Our furniture shops are asked for a country-style extension dining table for family homes.
It is used shut every day and opened for guests a few times a month.

1. Seat six when shut and eight when extended, with at least 580 mm of clear width between the legs for each person.
2. Shut, it is no longer than 1,900 mm and between 1,100 and 1,350 mm wide. At no time is it longer than 2,500 mm.
3. The top stands 740 to 780 mm above the floor, to suit dining chairs with 450 mm seats. Leave at least 580 mm clear for knees.
4. Shut or extended, it carries 1,000 N spread over the top. Extended, its middle stays within 3 mm of level when empty and within 10 mm under that load.
5. Two adults open and close it without tools. The sliding effort, apart from any drag on the floor, is at most 100 N. It must not come apart when pulled too far.
6. Any joint in the top shows a step and a gap of no more than 0.5 mm in use.
7. For delivery it breaks down into packs no thicker than 150 mm. The customer puts it together with one hand tool.
8. The whole table, extended, weighs no more than 85 kg.
9. Homes are heated, and their humidity runs from 35 to 65 % over the year. Nothing may split, bind or stand open because of it.
10. After years of use, a joiner can sand out marks in the top and refinish it.
11. The look is a pale natural top over a dark base.
12. We expect to sell 300 a year, built in batches. This is a middle-priced product: cost matters, but not ahead of a table that lasts.

---

**What eight places ask of the legs**

Three people on a side need 3 × 580 = 1,740 mm between the legs. One way is a fixed base with a top that spreads over it. At the 1,900 mm limit, 95 mm legs flush with the corners leave 1,710 mm, which is too little, and at 2,500 mm the ends overhang the feet by 300 mm.

So the base parts with the top. Each half carries two legs and three aprons, and a loose 508 mm leaf fills the middle. Shut, the table is 1,727 × 1,219 mm with 1,437 mm between the legs, or 718 mm each for two. Extended, it is 2,235 mm long with 1,945 mm between the legs, or 648 mm each for three. One person sits at each end, between legs 929 mm apart.

A leaf that folds away under the top would need a hinge line across the dining surface and a lifting mechanism, and could hardly bring its own aprons. The loose leaf is simpler and keeps the apron line whole.

**A solid top that moves**

Veneered board would lie still, but its thin face does not survive repeated sanding. I choose solid oak, 25 mm thick. The two halves and leaf weigh about 51 kg; at 32 mm they would gain 14 kg and take the table past 85 kg.

The grain runs along the seam, so the panels keep their width and the seam pins keep their spacing. The movement goes into the table's length. Between 35 and 65 % humidity, oak's moisture shifts about 2.5 points each way, or 0.92 %. I make room for 3 points, 1.1 %.

Every strip that crosses the grain has one fixed screw, and its others slide. The rail screw furthest from its fixed one, at 280 mm, needs 2.6 mm and has 3.5. At the end aprons the top moves 4.0 mm square to the apron, so those screws stand upright on level seats with 5 mm of room. A bevelled batten under each half resists cupping.

**Slides that rise as they open**

Two slides, 744 mm apart, tie the halves together. Each has two maple side rails and a floating centre rail, joined by dovetails. Shut, 1,075 mm of each joint is engaged. Each joint runs out 330 mm, so the table opens 660 mm for a 508 mm leaf and 800 mm stays engaged. Its greatest length while open is 2,387 mm.

The rails are this long to keep the effort down. Centre rails of 660 mm would have only 406 mm engaged with the leaf in. With the table's weight pressing on so short an overlap, I estimate 165 N to shut it, against the 100 N allowed.

If those shorter rails were straight, the middle would hang an estimated 4.7 mm low, 0.9 mm of it by play and 3.8 mm by bending. The longer overlap halves the first and takes about a third off the second, which leaves about 3 mm. That is the whole of the limit, before any load. I therefore rout the dovetails along an arc of 36 m radius. With the leaf in, each half has tilted 0.40°, which lifts the middle by 766 × 254 / 36,000 = 5.4 mm. The side rails' free ends need 565² / (2 × 36,000) = 4.4 mm to clear the tilted top, and are tapered by 5 mm. Bought steel ball slides would run more freely, but they run straight. I take wood and accept more friction.

With 1,000 N spread, the bending moment at a side rail's first counterbore, 308 mm from the middle, is 105 N·m per slide. The table's own weight without legs, about 650 N, brings it to about 174 N·m. Over a section of 6,100 mm³ that is 29 MPa, against about 100 MPa at which maple breaks.

A blunt screw through each side rail runs in a closed groove in the centre rail and ends the stroke. Each groove leaves 6 mm of further closing travel. Seasonal shrinkage uses 3.6 mm of the 12 mm in a slide, so the panels always meet before the stops.

**A flush seam**

Four round-nosed pins set facing panels sideways. Six steel aligners, three pointing each way, hold their undersides level.

With friction alone, a hard knock or carrying the table by its ends could part the seam. Two sprung toggle catches under each seam, the leaf's included, therefore hold the panels together. They sit between slide and apron, 147 mm in from the table's side, where a hand reaches them. Their screws and the keepers' are 32 mm apart across the seam. The seasons change that by 0.4 mm, which the springs take up. The aprons stop 4 mm short of the seam because the top can shrink back 3.3 mm past them. A bead hides the gap.

**Legs that come off**

Glued legs would make a pack 762 mm thick. Instead, an M8 hanger bolt points diagonally out of each leg's 95 mm block and through a brace screwed across the corner. Its nut draws the block against both apron ends. I allow for a pull of 2 kN: 2,000 × 169 / 4 = 84.5 N·m over 4,100 mm³ gives 21 MPa in the brace. With the legs off, top and aprons are 115 mm thick.

**Made in batches**

At 300 tables a year I use general machines and shared sections.

- **Panels:** oak boards are glued up, routed, bored in a jig and lacquered. Holes come only from the underside and the seam, and at least 6 mm of wood stays above the screw holes.
- **Legs:** maple squares are turned between centres, then given a flat and a bolt hole, and painted black.
- **Aprons:** all are cut from one 21 × 90 mm maple strip. Side and leaf aprons have slanted pockets; end aprons are routed level. Their outsides are painted.
- **Rails, braces and battens:** these are sawn from maple strip and left unpainted. The rails are routed along the arc and waxed.
- **Beads:** moulded maple strip is cut to length and painted.
- **Aligners:** 1.2 mm steel is laser-cut, bent and plated.

Screws, hanger bolts, large washers, lock nuts, toggle catches and beech pins are bought in stock sizes.

**Built face down**

1. Glue the pins in and lay both halves down with the seam shut.
2. Run the side rails onto each centre rail and drive the stop screws.
3. Screw on the slides, parallel, then the battens, aligners and catches.
4. Join each half's three aprons with two braces, and screw the frames to the top.
5. Glue on the beads. Fit the legs with washers and nuts.
6. Complete the leaf and try it in the table.

**Against the brief**

1. Places: met, 648 mm at the tightest.
2. Size: met, 1,727 × 1,219 mm shut and 2,387 mm at full stroke.
3. Height and knees: met, 762 mm and 762 − 25 − 90 = 647 mm.
4. Load and level: to be tested. Empty, I estimate the middle 5.4 − 3 = 2.4 mm high. That is close to the limit, so a trial table must confirm the sag before the arc is settled. On the shorter rails 1,000 N would lower the middle by 6.4 mm, so here it should hang no more than 6.4 − 2.4 = 4 mm low.
5. Opening: tool-free use is met. The stop screws stand 8.5 mm deep in closed grooves, but the pull that they withstand isn't shown and must be worked out and tried at full stroke. The effort is to be tested. The longer rails' weight, and legs that stand further apart at full stroke, load the slides about 10 % more than in the estimate of 165 N for the shorter rails. With 800 mm engaged instead of 406 mm, the effort to shut the table on its leaf is then about 165 × 1.1 × 406 / 800 = 92 N. That is close to the limit, and a loaded trial must confirm it.
6. Seam: to be tested. With the leaf in, the tilt alone opens 25 × 0.007 = 0.2 mm at the face. The pins' play allows a step of (10 − 9.5) / 2 = 0.25 mm; what uneven boring and thickness add must be measured on the trial table. Two people who carry the table by its ends, with their arms leaning out 30°, pull 381 × tan 30° = 220 N across the seam. That is 110 N for each catch, which is rated for 300 N. Lifting the table by its ends and knocking it hard must prove them.
7. Delivery: met, 115 mm and one 13 mm spanner.
8. Mass: to be weighed. I estimate 77.7 kg.
9. Seasons: the screws' room is met, with the end aprons using 4.0 of 5 mm. The bead has too little to spare. In the dampest weather it laps the next apron by only 0.4 mm of its 7 mm, and at the 3 points I make room for, the aprons part by 2 × 360 × 0.011 = 7.9 mm and a gap shows. The bead must be made wider before release.
10. Refinishing: met, with solid oak throughout the top and 25 − 19 = 6 mm of it above the deepest screw holes.
11. Look: met, with lacquered oak over black paint.
12. Price: not costed. Timber, bought parts and hours have yet to be priced for a batch.

The walls beside the rails' counterbores are only 2 mm thick, so those holes need a good jig.

design.py (build123d, millimetres) builds the pieces and their assembly, and ends with product, the parts list, where each made piece names the folder of its shop programs.

FILE: design.py
"""Farmhouse extension dining table: a split oak top on two crowned wooden dovetail slides, with one leaf.

Pieces are drawn as they lie on the bench, top face down: x along the table from the seam,
y across it, z from the underside of the top toward the feet.
"""
from math import atan2, ceil, cos, degrees, radians, sqrt, tan

from build123d import *


# Top: each panel is edge-glued from oak boards that run along the seam; its glue lines are left out
LENGTH, WIDTH, HEIGHT = 1727, 1219, 762
CORNER_R, EDGE_R = 120, 6
TOP_T = 25
LEAF_L = 508
PIN_Y = (-562, -229, 229, 562)  # table pins in the seam
PIN_HOLE, PIN_IN, PIN_OUT = 10, 20, 15
PIN_HOLE_DEPTH, GLUE_PLAY = PIN_IN + 1, 0.1
LEFT_SEAM, RIGHT_SEAM, LEAF_SEAMS = [(0, 1)], [(0, -1)], [(-LEAF_L / 2, -1), (LEAF_L / 2, 1)]  # x, and the way it faces

# Screws: thread, length, pilot
SLIDE_SCREW, APRON_SCREW, BATTEN_SCREW = (4.8, 38, 3.4), (4.8, 32, 3.4), (4.2, 32, 3)  # No. 10 and No. 8, washer heads
ALIGNER_SCREW, BRACE_SCREW, STOP_SCREW = (4.2, 16, 3), (4, 35, 2.8), (6.3, 25, 5)  # pan, countersunk and Euro screws
PILOTS = {"slide": SLIDE_SCREW[2], "end apron": APRON_SCREW[2], "apron": APRON_SCREW[2], "batten": BATTEN_SCREW[2], "aligner": ALIGNER_SCREW[2],
          "catch": ALIGNER_SCREW[2]}
PILOT_DEPTH = 19

# Each strip across the top's grain has one fixed screw; the others slide in slots, shank and head
MOVEMENT = 0.011  # the oak swells or shrinks by this share with 3 points of moisture
SHANK_HOLE, SLOT_L, HEAD_ROOM = 5, 13, 5  # the last is the height of the undercut at the foot of a round counterbore


def sliding(*places):
    """Each screw's place and its give: how far it can slide each way, rounded up to half a millimetre. The second is fixed."""
    return [(x, ceil(2 * MOVEMENT * abs(x - places[1])) / 2) for x in places]


# Legs
LEG_W, LEG_SETBACK, BLOCK_H = 95, 50, 150
LEG_L = HEIGHT - TOP_T
LEG_X, LEG_Y = (LENGTH - LEG_W) / 2 - LEG_SETBACK, (WIDTH - LEG_W) / 2 - LEG_SETBACK
RING_R, RING_Z = 43.5, 648
TURNING = [  # radius, height, blend
    (LEG_W / 2, BLOCK_H, 0), (41, BLOCK_H, 3), (41, 158, 3), (45, 164, 6), (45, 174, 5), (38, 180, 3),  # small bead
    (38, 186, 3), (46, 195, 8), (46, 214, 8), (37, 222, 4),  # large bead
    (45, 290, 350), (41, 430, 1500), (32, 580, 120), (34, 606, 12),  # shaft
    (RING_R, 622, 8), (RING_R, RING_Z, EDGE_R), (34, RING_Z, 3),  # ring
    (34, 659, 3), (31, 663, 3), (25, LEG_L, 0)]  # foot
FOOT_HOLE, FOOT_HOLE_DEPTH = 8, 12
FLAT_AT, FLAT_H = 38, 100  # flat on the inner corner, clear of the brace
BOLT_D, BOLT_Z, BOLT_HOLE = 8, 40, 10  # M8 hanger bolt
BOLT_L, BOLT_IN, BOLT_PILOT = 100, 50, 6
BOLT_PILOT_DEPTH = BOLT_IN + 3
WASHER_D, WASHER_BORE, WASHER_T = 24, 8.4, 2  # ISO 7093, wide enough not to sink into the brace
NUT_AF, NUT_H, COLLAR_D, COLLAR_H = 13, 6.8, 12, 2.4  # ISO 7040

# Aprons and braces
STRIP_T, EASE = 21, 2
APRON_H, REVEAL, APRON_GAP = 90, 5, 4
APRON_IN = LEG_W / 2 - REVEAL - STRIP_T  # from a leg's axis out to the apron's inner face
SIDE_END, END_HALF = LEG_X - LEG_W / 2, LEG_Y - LEG_W / 2  # from the middle to where the aprons butt on the legs
POCKET_D, SLANT, SEAM_POCKET, FIXED_POCKET = 12, 25, 50, 360  # pockets are widened by their screws' give
RUN_OUT = 12  # the long pockets by the seam leave the face at this angle; their ends are round
POCKET_SEAT, POCKET_EXIT = 14, 12  # wood under the head, and from the inner face to where the screw leaves
SIDE_POCKETS = sliding(SEAM_POCKET, FIXED_POCKET, 595)
LEAF_POCKETS = sliding(SEAM_POCKET - LEAF_L / 2, 0, LEAF_L / 2 - SEAM_POCKET)
END_POCKETS = (-345, 0, 345)
END_SCREW_IN = 7  # the top moves across the end aprons, so their screws stand upright and slide on level seats
WINDOW_H, DRIVER_HOLE = 25, 8
END_GIVE = ceil(MOVEMENT * (LEG_X + APRON_IN + END_SCREW_IN - FIXED_POCKET))
BRACE_L, BRACE_H, BRACE_SCREW_IN, BRACE_SCREW_Z, BRACE_HOLE = 190, 66, 16, (13, 33, 53), 4.5
BRACE_AT = BRACE_L / 2 - APRON_IN * sqrt(2)  # from a leg's axis in to the brace's long face
BRACE_PILOT_DEPTH = BRACE_SCREW[1] - BRACE_SCREW_IN + 1
BEAD_W, BEAD_T, BEAD_LAND = 22, 7, 3.5
BEAD_RELIEF, BEAD_L = 1.5, APRON_H - 1  # clear of the next apron and of the next panel

# Slides
SLIDE_Y, RAIL_H, RAIL_T, RAIL_L, CENTRE_T, CENTRE_L = 372, 60, 22, 1075, 25, 1130  # long, so that the loaded slides run easily
RAIL_SCREWS = sliding(54, 194, 334, 474)
RAIL_SCREW_IN, RAIL_BORE = 8, 12
RAIL_SEAT, PLAY = 24, 0.5  # wood under a screw's head, running play
DOVETAIL_W, DOVETAIL_DEPTH, DOVETAIL_ANGLE = 30, 6, 76  # wide enough for strong lips beside the stop groove
DOVETAIL_Z = 29  # its middle at the seam, where the crown is highest
CROWN_R = 36000  # grooves and tongues follow one arc, which lifts the leaf by 5 against the 3 that the open table sags
RELIEF = 5  # the centre rail and the side rails' tapered free ends stay clear of the tilting top
STROKE, RESERVE = 330, 6  # of each joint: opening, and closing travel left with the top shut
STOP_HEAD, STOP_GROOVE_W, STOP_GROOVE_DEPTH = 8, 9, 9.5  # the blunt end of a flush screw runs in a closed groove
STOP_X, STOP_GROOVE_L = (STROKE - RESERVE) / 2, STROKE + RESERVE + STOP_SCREW[0]
CROWN = Axis((0, 0, DOVETAIL_Z + CROWN_R), (0, -1, 0))
RAIL_Y = CENTRE_T / 2 + PLAY  # from the slide's middle to a side rail's grooved face
TONGUE_Y, TONGUE_W = RAIL_Y + DOVETAIL_DEPTH - PLAY, DOVETAIL_W - 1.5 * PLAY

# Battens and aligners
BATTEN_X, BATTEN_L, BATTEN_H, BATTEN_BEVEL = 6, 562, 30, 25
BATTEN_SCREWS = sliding(48, 242, 436)
BATTEN_BORE, BATTEN_SEAT = 11, 16
ALIGNER_Y, ALIGNER_X = (-490, -147, 435), 17
ALIGNER_W, ALIGNER_H, SHEET_T, BEND_R, ALIGNER_HOLE = 14, 7, 1.2, 1, 4.5
TAIL_L, CHANNEL_L, NOSE_AT, NOSE_L, NOSE_R, NOSE_ANGLE = 16, 38, 24, 7, 2, 20
WEB_W = ALIGNER_W - 2 * (BEND_R + SHEET_T)

# Toggle catches and their keepers, between slide and apron and clear of the aligners; each has two of the aligners' screws
CATCH_Y, CATCH_X, CATCH_SCREW_Y = (-462, 462), 16, 7
CATCH_W, CATCH_EDGE, CATCH_L, CATCH_H, KEEPER_L, KEEPER_H = 24, 8, 48, 12, 22, 8

LEFT, RIGHT = Rot(0, 0, 180), Rot(0, 0, 0)
FACE_IN = Rot(90, 0, 0)  # a fastener whose head looks toward -y
DIAGONAL = Rot(0, 0, -45)  # on a leg: y toward the table's corner
BRACE = DIAGONAL * Pos(0, -BRACE_AT)
BOLT = DIAGONAL * Pos(0, -FLAT_AT, BOLT_Z) * FACE_IN
SIDES = [turn * Pos(0, LEG_Y + APRON_IN) for turn in (RIGHT, LEFT)]
ENDS = [Rot(0, 0, angle) * Pos(0, LEG_X + APRON_IN) for angle in (90, -90)]
BRACE_SCREWS = [Pos(hand * (BRACE_L / 2 - BRACE_SCREW_IN), 0, z) * FACE_IN for hand in (1, -1) for z in BRACE_SCREW_Z]
DRIVER_HOLES, DRIVER_DEPTH = [Pos(x, END_SCREW_IN, APRON_H) for x in END_POCKETS], APRON_H - POCKET_SEAT - WINDOW_H / 2
ON_BASE = (Align.CENTER, Align.CENTER, Align.MIN)


def pocket(x):
    """Where a pocket screw leaves its apron; z runs up the screw."""
    return Pos(x, POCKET_EXIT) * Rot(SLANT, 0, 0)


def pocket_lean(x):
    """How much flatter than its screw a pocket runs out."""
    return SLANT - RUN_OUT if abs(x) == SEAM_POCKET else 0


def handed(screws, hand):
    return [(hand * x, give) for x, give in screws]


def crown_drop(x):
    """How far the crown has fallen at x from its highest point."""
    return CROWN_R - sqrt(CROWN_R ** 2 - x ** 2)


def stop_screw(hand):
    """Where the stop screw enters a side rail's outer face."""
    return Pos(-hand * STOP_X, RAIL_T, DOVETAIL_Z + crown_drop(STOP_X)) * Rot(-90, 0, 0)


def brace_pilots(end):
    """Where a brace's screws enter the apron that ends on a leg at x = end."""
    hand = 1 if end > 0 else -1
    x = end + hand * (LEG_W / 2 + APRON_IN - (BRACE_L / 2 - BRACE_SCREW_IN) * sqrt(2))
    return [Pos(x, 0, z) * Rot(0, 0, -45 * hand) * FACE_IN for z in BRACE_SCREW_Z]


def catch_screws(turn, x):
    """Where screws enter for the two catches, or the two keepers, along one seam."""
    return [turn * Pos(x, y + dy) for y in CATCH_Y for dy in (-CATCH_SCREW_Y, CATCH_SCREW_Y)]


def half_screws(side):
    """Where screws enter the left (-1) or right (1) half: the outer rails are the left's, the inner the right's."""
    turn, end = (LEFT, ENDS[0]) if side < 0 else (RIGHT, ENDS[1])
    rail_y = SLIDE_Y - side * (RAIL_Y + RAIL_T - RAIL_SCREW_IN)
    return {"slide": [Pos(side * x, y) for y in (rail_y, -rail_y) for x, _ in RAIL_SCREWS],
            "batten": [turn * Pos(x, 0) for x, _ in BATTEN_SCREWS],
            "aligner": [turn * Pos(ALIGNER_X, y) for y in ALIGNER_Y],
            "catch": catch_screws(turn, CATCH_X),
            "apron": [apron * pocket(hand * x) for apron, hand in zip(SIDES, (side, -side)) for x, _ in SIDE_POCKETS],
            "end apron": [end * Pos(x, END_SCREW_IN) for x in END_POCKETS]}


LEAF_SCREWS = {"aligner": [turn * Pos(ALIGNER_X - LEAF_L / 2, y) for turn in (LEFT, RIGHT) for y in ALIGNER_Y],
               "apron": [apron * pocket(x) for apron in SIDES for x, _ in LEAF_POCKETS],
               "catch": catch_screws(LEFT, CATCH_X - LEAF_L / 2) + catch_screws(RIGHT, CATCH_X - LEAF_L / 2)}


def pin_holes(x, facing):
    return [Pos(x, y, -TOP_T / 2) * Rot(0, 90 * facing, 0) for y in PIN_Y]


def panel(x0, x1, seams, screws):
    """The top between x0 and x1, with its pilot holes and the pin holes in its seams."""
    with BuildPart() as part:
        with BuildSketch():
            RectangleRounded(LENGTH, WIDTH, CORNER_R)
        extrude(amount=-TOP_T)
        fillet(part.edges().filter_by(Plane.XY), EDGE_R)
        with Locations(((x0 + x1) / 2, 0)):
            Box(x1 - x0, 2 * WIDTH, 4 * TOP_T, mode=Mode.INTERSECT)
        for kind, places in screws.items():
            with Locations(places):
                Hole(PILOTS[kind] / 2, PILOT_DEPTH)
        with Locations([hole for seam in seams for hole in pin_holes(*seam)]):
            Hole(PIN_HOLE / 2, PIN_HOLE_DEPTH)
    return part.part


def make_left_top():
    return panel(-LENGTH, 0, LEFT_SEAM, half_screws(-1))


def make_right_top():
    return panel(0, LENGTH, RIGHT_SEAM, half_screws(1))


def make_leaf():
    return panel(-LEAF_L / 2, LEAF_L / 2, LEAF_SEAMS, LEAF_SCREWS)


def turning():
    """The turned outline of a leg, as radius and height."""
    with BuildLine() as line:
        FilletPolyline([(r, z) for r, z, _ in TURNING], radius=[blend for *_, blend in TURNING[1:-1]])
    return line.line


def make_leg():
    with BuildPart() as part:
        with BuildSketch(Plane.XZ):
            with BuildLine():
                add(turning())
                Polyline(TURNING[-1][:2], (0, LEG_L), (0, BLOCK_H), TURNING[0][:2])
            make_face()
        revolve()
        Box(LEG_W, LEG_W, BLOCK_H, align=ON_BASE)
        with Locations(DIAGONAL * Pos(0, -FLAT_AT)):
            Box(LEG_W, LEG_W, FLAT_H, align=(Align.CENTER, Align.MAX, Align.MIN), mode=Mode.SUBTRACT)
        with Locations(BOLT):
            Hole(BOLT_PILOT / 2, BOLT_PILOT_DEPTH)
        with Locations((0, 0, LEG_L)):
            Hole(FOOT_HOLE / 2, FOOT_HOLE_DEPTH)
    return part.part


def strip(x0, x1, thick, high, y=0):
    """Planed strip with eased edges, standing on z = 0, with one face at y."""
    with BuildPart() as part:
        with BuildSketch(Plane.YZ.offset(x0)):
            with Locations((y + thick / 2, high / 2)):
                RectangleRounded(thick, high, EASE)
        extrude(amount=x1 - x0)
    return part.part


def screw_way(head, seat, give, high, lean=0):
    """The room in which a screw slides along x: a slot, and from its seat on a wider one, which may also fan out toward +y."""
    with BuildPart() as part:
        with BuildSketch():
            SlotOverall(max(SLOT_L, SHANK_HOLE + 2 * give) if give else SHANK_HOLE, SHANK_HOLE)
        extrude(amount=seat, both=True)
        with BuildSketch(Plane.XY.offset(seat)) as room:
            SlotOverall(head + 2 * give, head)
        for angle in {0, lean}:
            extrude(room.sketch, high, dir=Vector(0, 0, 1).rotate(Axis.X, -angle))
    return part.part


def apron(x0, x1, pockets, leg_ends):
    with BuildPart() as part:
        add(strip(x0, x1, STRIP_T, APRON_H))
        for x, give in pockets:
            add(pocket(x) * screw_way(POCKET_D, POCKET_SEAT, give, APRON_H, pocket_lean(x)), mode=Mode.SUBTRACT)
        for end in leg_ends:
            with Locations(brace_pilots(end)):
                Hole(BRACE_SCREW[2] / 2, BRACE_PILOT_DEPTH)
    return part.part


def side_apron(hand):
    return apron(*sorted((hand * APRON_GAP, hand * SIDE_END)), handed(SIDE_POCKETS, hand), [hand * SIDE_END])


def make_side_apron_lh():
    return side_apron(-1)


def make_side_apron_rh():
    return side_apron(1)


def make_end_apron():
    with BuildPart() as part:
        add(apron(-END_HALF, END_HALF, [], [-END_HALF, END_HALF]))
        with Locations([Pos(x, 0) * Rot(0, 0, 90) for x in END_POCKETS]):
            add(screw_way(POCKET_D, POCKET_SEAT, END_SCREW_IN + END_GIVE, WINDOW_H), mode=Mode.SUBTRACT)
        with Locations(DRIVER_HOLES):
            Hole(DRIVER_HOLE / 2, DRIVER_DEPTH)
    return part.part


def make_leaf_apron():
    end = LEAF_L / 2 - APRON_GAP
    return apron(-end, end, LEAF_POCKETS, [])


def make_cover_bead():
    """Centred on the seam: one edge of its back is glued to an apron's end; the rest is relieved, and laps the next apron."""
    half, step = BEAD_W / 2, -APRON_GAP
    with BuildPart() as part:
        with BuildSketch():
            with BuildLine():
                Polyline((-half, BEAD_LAND), (-half, 0), (step, 0), (step, BEAD_RELIEF), (half, BEAD_RELIEF), (half, BEAD_LAND))
                ThreePointArc((half, BEAD_LAND), (0, BEAD_T), (-half, BEAD_LAND))
            make_face()
        extrude(amount=BEAD_L / 2, both=True)
    return part.part


def make_corner_brace():
    half = BRACE_L / 2
    with BuildPart() as part:
        with BuildSketch():
            Polygon((-half, 0), (half, 0), (half - STRIP_T, STRIP_T), (STRIP_T - half, STRIP_T), align=None)
        extrude(amount=BRACE_H)
        with Locations(Pos(0, 0, BOLT_Z) * FACE_IN):
            Hole(BOLT_HOLE / 2)
        with Locations(BRACE_SCREWS):
            CounterSinkHole(BRACE_HOLE / 2, BRACE_SCREW[0], counter_sink_angle=90)
    return part.part


def dovetail(y0, y1, width):
    """A dovetail along the crown, longer than any rail: from its neck at y0 to its full width at y1."""
    neck, angle = width - 2 * abs(y1 - y0) / tan(radians(DOVETAIL_ANGLE)), degrees(RAIL_L / CROWN_R)
    with BuildPart() as part:
        with BuildSketch(Plane.YZ):
            Polygon([(y, DOVETAIL_Z + w / 2) for y, w in ((y0, -neck), (y1, -width), (y1, width), (y0, neck))], align=None)
        revolve(axis=CROWN, revolution_arc=2 * angle)
    return part.part.rotate(CROWN, -angle)


def counterbored(piece, screws, y, bore, seat):
    """A strip with round counterbores, undercut at their feet so that the heads can slide."""
    with BuildPart() as part:
        add(piece)
        for x, give in screws:
            add(Pos(x, y) * screw_way(bore, seat, give, HEAD_ROOM), mode=Mode.SUBTRACT)
            with Locations((x, y, seat)):
                Cylinder(bore / 2, RAIL_H, align=ON_BASE, mode=Mode.SUBTRACT)
    return part.part


def side_rail(hand):
    """Grooved face at y = 0; the end that is screwed to the top points to hand * x."""
    free_end = -hand * CENTRE_L / 2
    with BuildPart() as part:
        add(strip(*sorted((free_end, free_end + hand * RAIL_L)), RAIL_T, RAIL_H))
        add(dovetail(0, DOVETAIL_DEPTH, DOVETAIL_W), mode=Mode.SUBTRACT)
        with BuildSketch(Plane.XZ):
            Polygon((0, 0), (free_end, 0), (free_end, RELIEF), align=None)
        extrude(amount=2 * RAIL_T, both=True, mode=Mode.SUBTRACT)
        with Locations(stop_screw(hand)):
            CounterSinkHole(STOP_SCREW[2] / 2, STOP_HEAD / 2, counter_sink_angle=90)
    return counterbored(part.part, handed(RAIL_SCREWS, hand), RAIL_T - RAIL_SCREW_IN, RAIL_BORE, RAIL_SEAT)


def make_side_rail_lh():
    return side_rail(-1)


def make_side_rail_rh():
    return side_rail(1)


def make_centre_rail():
    """The same on both faces and from both ends, so that it serves either slide."""
    with BuildPart() as part:
        add(strip(-CENTRE_L / 2, CENTRE_L / 2, CENTRE_T, RAIL_H - RELIEF).moved(Pos(0, -CENTRE_T / 2, RELIEF)))
        for side in (1, -1):
            add(dovetail(side * CENTRE_T / 2, side * TONGUE_Y, TONGUE_W))
            with BuildSketch(Plane.XZ.offset(-side * TONGUE_Y)), Locations((0, DOVETAIL_Z + crown_drop(STOP_X))):
                SlotOverall(STOP_GROOVE_L, STOP_GROOVE_W)
            extrude(amount=side * STOP_GROOVE_DEPTH, mode=Mode.SUBTRACT)
        Box(CENTRE_L, 4 * TONGUE_Y, 4 * RAIL_H, mode=Mode.INTERSECT)
    return part.part


def make_batten():
    run = BATTEN_H * tan(radians(BATTEN_BEVEL))
    x0, x1 = BATTEN_X, BATTEN_X + BATTEN_L
    with BuildPart() as part:
        add(strip(x0, x1, STRIP_T, BATTEN_H, -STRIP_T / 2))
        with BuildSketch(Plane.XZ):
            Polygon((x0, 0), (x1, 0), (x1 - run, BATTEN_H), (x0 + run, BATTEN_H), align=None)
        extrude(amount=STRIP_T, both=True, mode=Mode.INTERSECT)
    return counterbored(part.part, BATTEN_SCREWS, 0, BATTEN_BORE, BATTEN_SEAT)


def make_aligner():
    """A channel about its screw hole, with a nose toward -x that is bent away from the wood."""
    with BuildPart() as part:
        with BuildSketch(Plane.YZ.offset(TAIL_L)):
            with Locations((0, ALIGNER_H)):
                RectangleRounded(ALIGNER_W, 2 * ALIGNER_H, BEND_R + SHEET_T)
                RectangleRounded(ALIGNER_W - 2 * SHEET_T, 2 * (ALIGNER_H - SHEET_T), BEND_R, mode=Mode.SUBTRACT)
            split(bisect_by=Plane.XZ.offset(-ALIGNER_H))
        extrude(amount=-CHANNEL_L)
        with BuildSketch(Plane.XZ):
            with BuildLine():
                Line((0, SHEET_T / 2), (-NOSE_AT, SHEET_T / 2))
                bend = JernArc((-NOSE_AT, SHEET_T / 2), (-1, 0), BEND_R + SHEET_T / 2, -NOSE_ANGLE)
                PolarLine(bend @ 1, NOSE_L, direction=bend % 1)
            trace(line_width=SHEET_T)
        extrude(amount=WEB_W / 2, both=True)
        fillet(part.faces().sort_by(Axis.X)[0].edges().sort_by(SortBy.LENGTH)[:2], NOSE_R)
        Hole(ALIGNER_HOLE / 2)
    return part.part


def catch_part(length, high):
    """A plate about its two screw holes, with a plain block for its working parts at the end away from the seam."""
    on_edge = (Align.MIN, Align.CENTER, Align.MIN)
    with BuildPart() as part:
        with Locations((-CATCH_EDGE, 0)):
            Box(length, CATCH_W, SHEET_T, align=on_edge)
        with Locations((CATCH_EDGE, 0)):
            Box(length - 2 * CATCH_EDGE, CATCH_W, high, align=on_edge)
        with Locations((0, CATCH_SCREW_Y), (0, -CATCH_SCREW_Y)):
            Hole(ALIGNER_HOLE / 2)
    return part.part


def make_catch():
    """Drawn open, with its lever and loop thrown back from the seam."""
    return catch_part(CATCH_L, CATCH_H)


def make_catch_keeper():
    return catch_part(KEEPER_L, KEEPER_H)

def make_screw(d, length, _, kind):
    """A screw with a cross recess. Its tip (radius, length) and its head's outline are in diameters."""
    sink = STOP_HEAD / 2 / d
    (tip, point), *head = {"pan": [(0.05, 0.8), (0.5, 0), (0.95, 0), (0.95, 0.48), (0.63, 0.83)],
                           "washer": [(0.05, 0.8), (0.5, 0), (1.2, 0), (1.2, 0.2), (0.9, 0.2), (0.85, 0.5), (0.55, 0.75)],
                           "countersunk": [(0.05, 1.2), (0.5, -0.5), (1, 0)],
                           "blunt": [(0.4, 0.1), (0.5, 0.5 - sink), (sink, 0)]}[kind]
    top = head[-1][1] * d
    with BuildPart() as part:
        with BuildSketch(Plane.XZ):
            Polygon((0, -length), (tip * d, -length), (d / 2, point * d - length), *[(r * d, z * d) for r, z in head], (0, top), align=None)
        revolve()
        with Locations((0, 0, top)), PolarLocations(0, 2, angular_range=180):
            Box(0.8 * d, 0.2 * d, 0.8 * d, mode=Mode.SUBTRACT)
    return part.part


def make_hanger_bolt():
    with BuildPart() as part:
        with Locations((0, 0, -BOLT_IN)):
            Cylinder(BOLT_D / 2, BOLT_L, align=ON_BASE)
        chamfer(part.edges().filter_by(GeomType.CIRCLE), 0.8)
    return part.part


def make_washer():
    with BuildPart() as part:
        Cylinder(WASHER_D / 2, WASHER_T, align=ON_BASE)
        Hole(WASHER_BORE / 2)
    return part.part


def make_nut():
    with BuildPart() as part:
        with BuildSketch():
            RegularPolygon(NUT_AF / 2, 6, major_radius=False)
        extrude(amount=NUT_H)
        Cylinder(COLLAR_D / 2, NUT_H + COLLAR_H, align=ON_BASE)
        Hole(BOLT_D / 2)
    return part.part


def make_table_pin():
    with BuildPart() as part:
        Cylinder((PIN_HOLE - PLAY) / 2, PIN_OUT, align=ON_BASE)
        fillet(part.edges().sort_by(Axis.Z)[-1], 4)
        with BuildSketch():
            Circle((PIN_HOLE - GLUE_PLAY) / 2)
        extrude(amount=-PIN_IN)
    return part.part


if __name__ == "__main__":
    lean = atan2(WIDTH / 2 - LEG_Y - RING_R, RING_Z)
    POSE = Pos(0, 0, EDGE_R) * Rot(90 + degrees(lean), 0, 0) * Pos(0, WIDTH / 2 - EDGE_R, EDGE_R)
    OPEN, ON_LEAF = degrees(STROKE / CROWN_R), degrees(LEAF_L / 2 / CROWN.position.Z)  # of each joint, along the crown
    leaf_way = (TOP_T + APRON_H + crown_drop(LEAF_L / 2)) / cos(lean)
    LEAF = Pos(0, -(TOP_T + APRON_H) * tan(lean), -TOP_T - APRON_H)

    left, right = half_screws(-1), half_screws(1)
    leaf = {kind: [LEAF * p for p in places] for kind, places in LEAF_SCREWS.items()}
    legs = [turn * Pos(LEG_X, y) * Rot(0, 0, angle) for turn in (LEFT, RIGHT) for y, angle in ((-LEG_Y, -90), (LEG_Y, 0))]
    rails = {-1: [Pos(0, SLIDE_Y) * turn * Pos(0, RAIL_Y) for turn in (RIGHT, LEFT)],  # by hand: outer rail, inner rail
             1: [Pos(0, -SLIDE_Y) * turn * Pos(0, RAIL_Y) for turn in (LEFT, RIGHT)]}
    stop_screws = [rail * stop_screw(hand) for hand in rails for rail in rails[hand]]
    beads = [panel_end * Rot(turn, 0, 0) * Pos(0, LEG_Y + APRON_IN + STRIP_T)
             for panel_end in (Pos(0, 0, APRON_H / 2), LEAF * Pos(LEAF_L / 2, 0, APRON_H / 2)) for turn in (0, 180)]
    aligners = left["aligner"] + right["aligner"] + leaf["aligner"]
    catches = [LEFT * Pos(CATCH_X, y) for y in CATCH_Y] + [LEAF * LEFT * Pos(CATCH_X - LEAF_L / 2, y) for y in CATCH_Y]
    keepers = [RIGHT * Pos(CATCH_X, y) for y in CATCH_Y] + [LEAF * RIGHT * Pos(CATCH_X - LEAF_L / 2, y) for y in CATCH_Y]
    plate_screws = aligners + left["catch"] + right["catch"] + leaf["catch"]
    apron_screws = [p * Pos(0, 0, POCKET_SEAT) for p in left["apron"] + left["end apron"] + right["apron"] + right["end apron"] + leaf["apron"]]

    brace_screws = [leg * BRACE * p for leg in legs for p in BRACE_SCREWS]
    washers = [leg * BOLT * Pos(0, 0, BRACE_AT - FLAT_AT) for leg in legs]

    def posed(piece, places):
        return [POSE * place * piece for place in places]

    assembly = Compound(children=[
        POSE * make_left_top(),  # Left top-1
        POSE * make_right_top(),  # Right top-1
        POSE * LEAF * make_leaf(),  # Leaf-1
        *posed(make_leg(), legs),  # Leg
        *posed(make_end_apron(), ENDS),  # End apron
        *posed(make_side_apron_lh(), SIDES),  # Side apron LH
        *posed(make_side_apron_rh(), SIDES),  # Side apron RH
        *posed(make_leaf_apron(), [LEAF * p for p in SIDES]),  # Leaf apron
        *posed(make_cover_bead(), beads),  # Cover bead
        *posed(make_corner_brace(), [leg * BRACE for leg in legs]),  # Corner brace
        *posed(make_side_rail_lh(), rails[-1]),  # Side rail LH
        *posed(make_side_rail_rh(), rails[1]),  # Side rail RH
        *posed(make_centre_rail(), [Pos(0, SLIDE_Y), Pos(0, -SLIDE_Y)]),  # Centre rail
        *posed(make_batten(), [LEFT, RIGHT]),  # Batten
        *posed(make_aligner(), aligners),  # Aligner
        *posed(make_catch(), catches),  # Catch
        *posed(make_catch_keeper(), keepers),  # Catch keeper
        *posed(make_table_pin(), pin_holes(*LEFT_SEAM[0]) + [LEAF * p for p in pin_holes(*LEAF_SEAMS[1])]),  # Table pin
        *posed(make_screw(*STOP_SCREW, "blunt"), stop_screws),  # Stop screw
        *posed(make_hanger_bolt(), [leg * BOLT for leg in legs]),  # Hanger bolt
        *posed(make_washer(), washers),  # Washer
        *posed(make_nut(), [p * Pos(0, 0, WASHER_T) for p in washers]),  # Nut
        *posed(make_screw(*SLIDE_SCREW, "washer"), [p * Pos(0, 0, RAIL_SEAT) for p in left["slide"] + right["slide"]]),  # Slide screw
        *posed(make_screw(*APRON_SCREW, "washer"), apron_screws),  # Apron screw
        *posed(make_screw(*BATTEN_SCREW, "washer"), [p * Pos(0, 0, BATTEN_SEAT) for p in left["batten"] + right["batten"]]),  # Batten screw
        *posed(make_screw(*ALIGNER_SCREW, "pan"), [p * Pos(0, 0, SHEET_T) for p in plate_screws]),  # Aligner screw
        *posed(make_screw(*BRACE_SCREW, "countersunk"), brace_screws),  # Brace screw
    ])

    def way(place=Location()):
        """The way that a placed piece's z points."""
        return tuple(Plane(POSE * place).z_dir)

    def names(piece, *numbers):
        return [f"{piece}-{n}" for n in numbers]

    def run_of(piece, first, last):
        return names(piece, *range(first, last + 1))

    def put(copies, direction=way(), travel=100):
        return {"put": copies, "from": direction, "travel": travel}

    def driven(piece, places, first, last):
        """Steps for fasteners that each go in along their own axis."""
        return [put([f"{piece}-{n}"], way(places[n - 1]), 45) for n in range(first, last + 1)]

    def group(name, *steps):
        return {"group": name, "steps": list(steps)}

    def end_screws(first):
        """Steps for an end apron's screws: in by the window, then down."""
        return [{"put": [f"Apron screw-{n}"], "path": [Vector(way()) * PILOT_DEPTH, Vector(way(apron_screws[n - 1] * FACE_IN)) * 30]}
                for n in range(first, first + 3)]

    def crown(y):
        return {"at": (POSE * Pos(0, y, CROWN.position.Z)).position, "axis": way(FACE_IN)}

    def slide(n, rail, y):
        run_on = [{**put([f"{rail}-{k}"], (hand, 0, 0), 20), "turn": {**crown(y), "angle": hand * degrees(1.05 * CENTRE_L / CROWN_R)}}
                  for k, hand in ((1, -1), (2, 1))]
        return group(f"slide {n}", {"put": [f"Centre rail-{n}"]}, *run_on, *driven("Stop screw", stop_screws, 2 * n - 1, 2 * n))

    def frame(n, aprons):
        return group(f"frame {n}", {"put": [f"End apron-{n}"]}, put(run_of("Corner brace", 2 * n - 1, 2 * n)), put(aprons),
                     *driven("Brace screw", brace_screws, 12 * n - 11, 12 * n))

    def leg(n):
        inward = way(legs[n - 1] * BOLT)
        return [group(f"leg {n}", {"put": [f"Leg-{n}"]}, put([f"Hanger bolt-{n}"], inward, 60)),
                put([f"@leg {n}"], [-v for v in inward]), put([f"Washer-{n}"], inward, 30), put([f"Nut-{n}"], inward, 30)]

    def glue_beads(first):
        return [put([f"Cover bead-{n}"], way(beads[n - 1] * Rot(-90, 0, 0)), 20) for n in (first, first + 1)]

    def half(n):
        """The copies that both halves have alike: 1 is the left, 2 the right."""
        each = {"End apron": 1, "Batten": 1, "Side rail LH": 1, "Side rail RH": 1, "Leg": 2, "Corner brace": 2, "Hanger bolt": 2, "Washer": 2,
                "Nut": 2, "Aligner": 3, "Aligner screw": 3, "Batten screw": 3, "Slide screw": 8, "Apron screw": 9, "Brace screw": 12}
        return names("Stop screw", n, n + 2) + [c for piece, count in each.items() for c in run_of(piece, count * (n - 1) + 1, count * n)]

    def made(folder, material, finish):
        return {"folder": folder, "material": material, "finish": finish}

    def wood_screw(kind, d, length, _):
        return {"bought": f"{kind} {d} x {length}", "material": "steel", "finish": "blackened steel",
                "threads": [{"male": True, "d": d, "pitch": -round(0.45 * d, 1), "from": [0, 0, 0], "to": [0, 0, -length]}]}

    BLACK = "#2a2420 paint"  # the aprons' inner faces and the soles of the feet stay bare
    ALONG = (1, 0, 0)
    left_aprons, right_aprons = ["Side apron LH-1", "Side apron RH-2"], ["Side apron RH-1", "Side apron LH-2"]
    product = {
        "name": "Extension dining table",
        "yearly": 300,
        "pieces": {
            "Left top": made("left_top", "oak", "oak"),
            "Right top": made("right_top", "oak", "oak"),
            "Leaf": made("leaf", "oak", "oak"),
            "Leg": made("leg", "maple", BLACK),
            "End apron": made("end_apron", "maple", BLACK),
            "Side apron LH": made("side_apron_lh", "maple", BLACK),
            "Side apron RH": made("side_apron_rh", "maple", BLACK),
            "Leaf apron": made("leaf_apron", "maple", BLACK),
            "Cover bead": made("cover_bead", "maple", BLACK),
            "Corner brace": made("corner_brace", "maple", "maple"),
            "Side rail LH": made("side_rail_lh", "maple", "maple"),
            "Side rail RH": made("side_rail_rh", "maple", "maple"),
            "Centre rail": made("centre_rail", "maple", "maple"),
            "Batten": made("batten", "maple", "maple"),
            "Aligner": made("aligner", "mild steel S235", "nickel"),
            "Catch": {"bought": "sprung toggle catch 48 x 24, 300 N", "material": "steel", "finish": "zinc steel", "grams": 40},
            "Catch keeper": {"bought": "keeper for toggle catch, 22 x 24", "material": "steel", "finish": "zinc steel", "grams": 10},
            "Table pin": {"bought": "round-nosed table pin 10 x 35", "material": "beech", "finish": "beech", "grams": 2},
            "Stop screw": wood_screw("countersunk Euro screw", *STOP_SCREW),
            "Hanger bolt": {"bought": "hanger bolt M8 x 100", "material": "steel", "finish": "zinc steel", "grams": 32, "threads": [
                {"male": True, "d": BOLT_D, "pitch": -3.6, "from": [0, 0, 0], "to": [0, 0, -BOLT_IN]},  # wood thread
                {"male": True, "d": BOLT_D, "pitch": 1.25, "from": [0, 0, 10], "to": [0, 0, BOLT_L - BOLT_IN]}]},
            "Washer": {"bought": "ISO 7093 large washer 8.4 x 24 x 2", "material": "steel", "finish": "zinc steel", "grams": 6},
            "Nut": {"bought": "ISO7040 M8"},
            "Slide screw": wood_screw("washer-head wood screw", *SLIDE_SCREW),
            "Apron screw": wood_screw("washer-head wood screw", *APRON_SCREW),
            "Batten screw": wood_screw("washer-head wood screw", *BATTEN_SCREW),
            "Aligner screw": {"bought": "TAPPING 4.2x16", "finish": "blackened steel"},
            "Brace screw": {"bought": "WOOD 4x35", "finish": "blackened steel"}},
        "bodies": {
            "centre rail 1": ["Centre rail-1"],
            "centre rail 2": ["Centre rail-2"],
            "left half": ["Left top-1", *left_aprons, *half(1), *names("Cover bead", 1, 2), *run_of("Table pin", 1, 4),
                          *names("Catch", 1, 2), *run_of("Aligner screw", 13, 16)],
            "right half": ["Right top-1", *right_aprons, *half(2), *names("Catch keeper", 1, 2), *run_of("Aligner screw", 17, 20)],
            "leaf": ["Leaf-1", *names("Leaf apron", 1, 2), *names("Cover bead", 3, 4), *run_of("Table pin", 5, 8),
                     *run_of("Aligner", 7, 12), *run_of("Aligner screw", 7, 12), *run_of("Apron screw", 19, 24),
                     *names("Catch", 3, 4), *names("Catch keeper", 3, 4), *run_of("Aligner screw", 21, 28)]},
        "joins": [*[[f"Table pin-{n}", "Left top-1" if n < 5 else "Leaf-1", "glue"] for n in range(1, 9)],
                  # a bead crosses its apron's grain, so only its middle 60 mm is glued
                  *[[f"Cover bead-{n}", on, "glue"] for n, on in enumerate(left_aprons + names("Leaf apron", 1, 2), 1)]],
        # A rail slides along the crown's arc, so each joint turns about that arc's centre, far beyond the feet: OPEN is one STROKE of travel.
        "joints": [  # the centre rails float, so either joint of a slide may run first; friction and weight hold any opening
            {"name": "slide 1", "type": "hinge", "on": "centre rail 1", "moves": "left half", **crown(SLIDE_Y + RAIL_Y), "range": [-OPEN, 0]},
            {"name": "extend", "type": "hinge", "on": "centre rail 1", "moves": "right half", **crown(SLIDE_Y - RAIL_Y), "range": [0, OPEN]},
            # the right half runs on this rail as on the first; it has one joint for both
            {"name": "slide 2", "type": "hinge", "on": "left half", "moves": "centre rail 2", **crown(-SLIDE_Y - RAIL_Y), "range": [0, OPEN],
             "after": {"extend": OPEN}},
            # the leaf is carried by hand and laid on the side rails
            {"name": "leaf", "type": "slide", "on": "centre rail 1", "moves": "leaf", "axis": (0, 1, 0), "range": [-leaf_way, 150],
             "at": (POSE * LEAF).position, "loose": True, "after": {"slide 1": -OPEN, "slide 2": OPEN, "extend": OPEN}}],
        "stops": [
            {"joint": "slide 1", "at": 0, "between": ["Right top-1", "Left top-1"]},
            {"joint": "slide 1", "at": -OPEN, "between": ["Centre rail-1", "Stop screw-1"]},
            {"joint": "extend", "at": 0, "between": ["Right top-1", "Left top-1"]},
            {"joint": "extend", "at": OPEN, "between": ["Stop screw-2", "Centre rail-1"]},
            {"joint": "slide 2", "at": 0, "between": ["Centre rail-2", "Stop screw-4"]},
            {"joint": "slide 2", "at": OPEN, "between": ["Centre rail-2", "Stop screw-3"]}],
        "order": [
            {"put": ["Left top-1"]}, put(run_of("Table pin", 1, 4), ALONG, 30), put(["Right top-1"], ALONG),
            slide(1, "Side rail LH", SLIDE_Y), slide(2, "Side rail RH", -SLIDE_Y),
            put(["@slide 1"]), put(["@slide 2"]), put(run_of("Slide screw", 1, 16)),
            put(names("Batten", 1, 2)), put(run_of("Batten screw", 1, 6)), put(run_of("Aligner", 1, 6)), put(run_of("Aligner screw", 1, 6)),
            put(names("Catch", 1, 2) + names("Catch keeper", 1, 2)), put(run_of("Aligner screw", 13, 20)),
            frame(1, left_aprons), frame(2, right_aprons), put(["@frame 1"]), put(["@frame 2"]),
            *driven("Apron screw", apron_screws, 1, 6), *end_screws(7), *driven("Apron screw", apron_screws, 10, 15), *end_screws(16),
            *glue_beads(1), *leg(1), *leg(2), *leg(3), *leg(4),
            group("leaf", {"put": ["Leaf-1"]}, put(run_of("Table pin", 5, 8), ALONG, 30), put(names("Leaf apron", 1, 2)),
                  *driven("Apron screw", apron_screws, 19, 24), *glue_beads(3), put(run_of("Aligner", 7, 12)), put(run_of("Aligner screw", 7, 12)),
                  put(names("Catch", 3, 4) + names("Catch keeper", 3, 4)), put(run_of("Aligner screw", 21, 28))),
            put(["@leaf"], (0, 1, 0))],
        "spec": {"size": [LENGTH, None, None],
                 "loads": [{"on": top, "newtons": 500, "way": way()} for top in ("Left top-1", "Right top-1")]},
        "show": [
            {"move": {"slide 1": -OPEN, "slide 2": OPEN, "extend": OPEN, "leaf": 50}, "seconds": 2.5},
            {"move": {"leaf": -leaf_way}, "seconds": 1.5},
            {"move": {"slide 1": -ON_LEAF, "slide 2": ON_LEAF, "extend": ON_LEAF}, "seconds": 2}],
    }
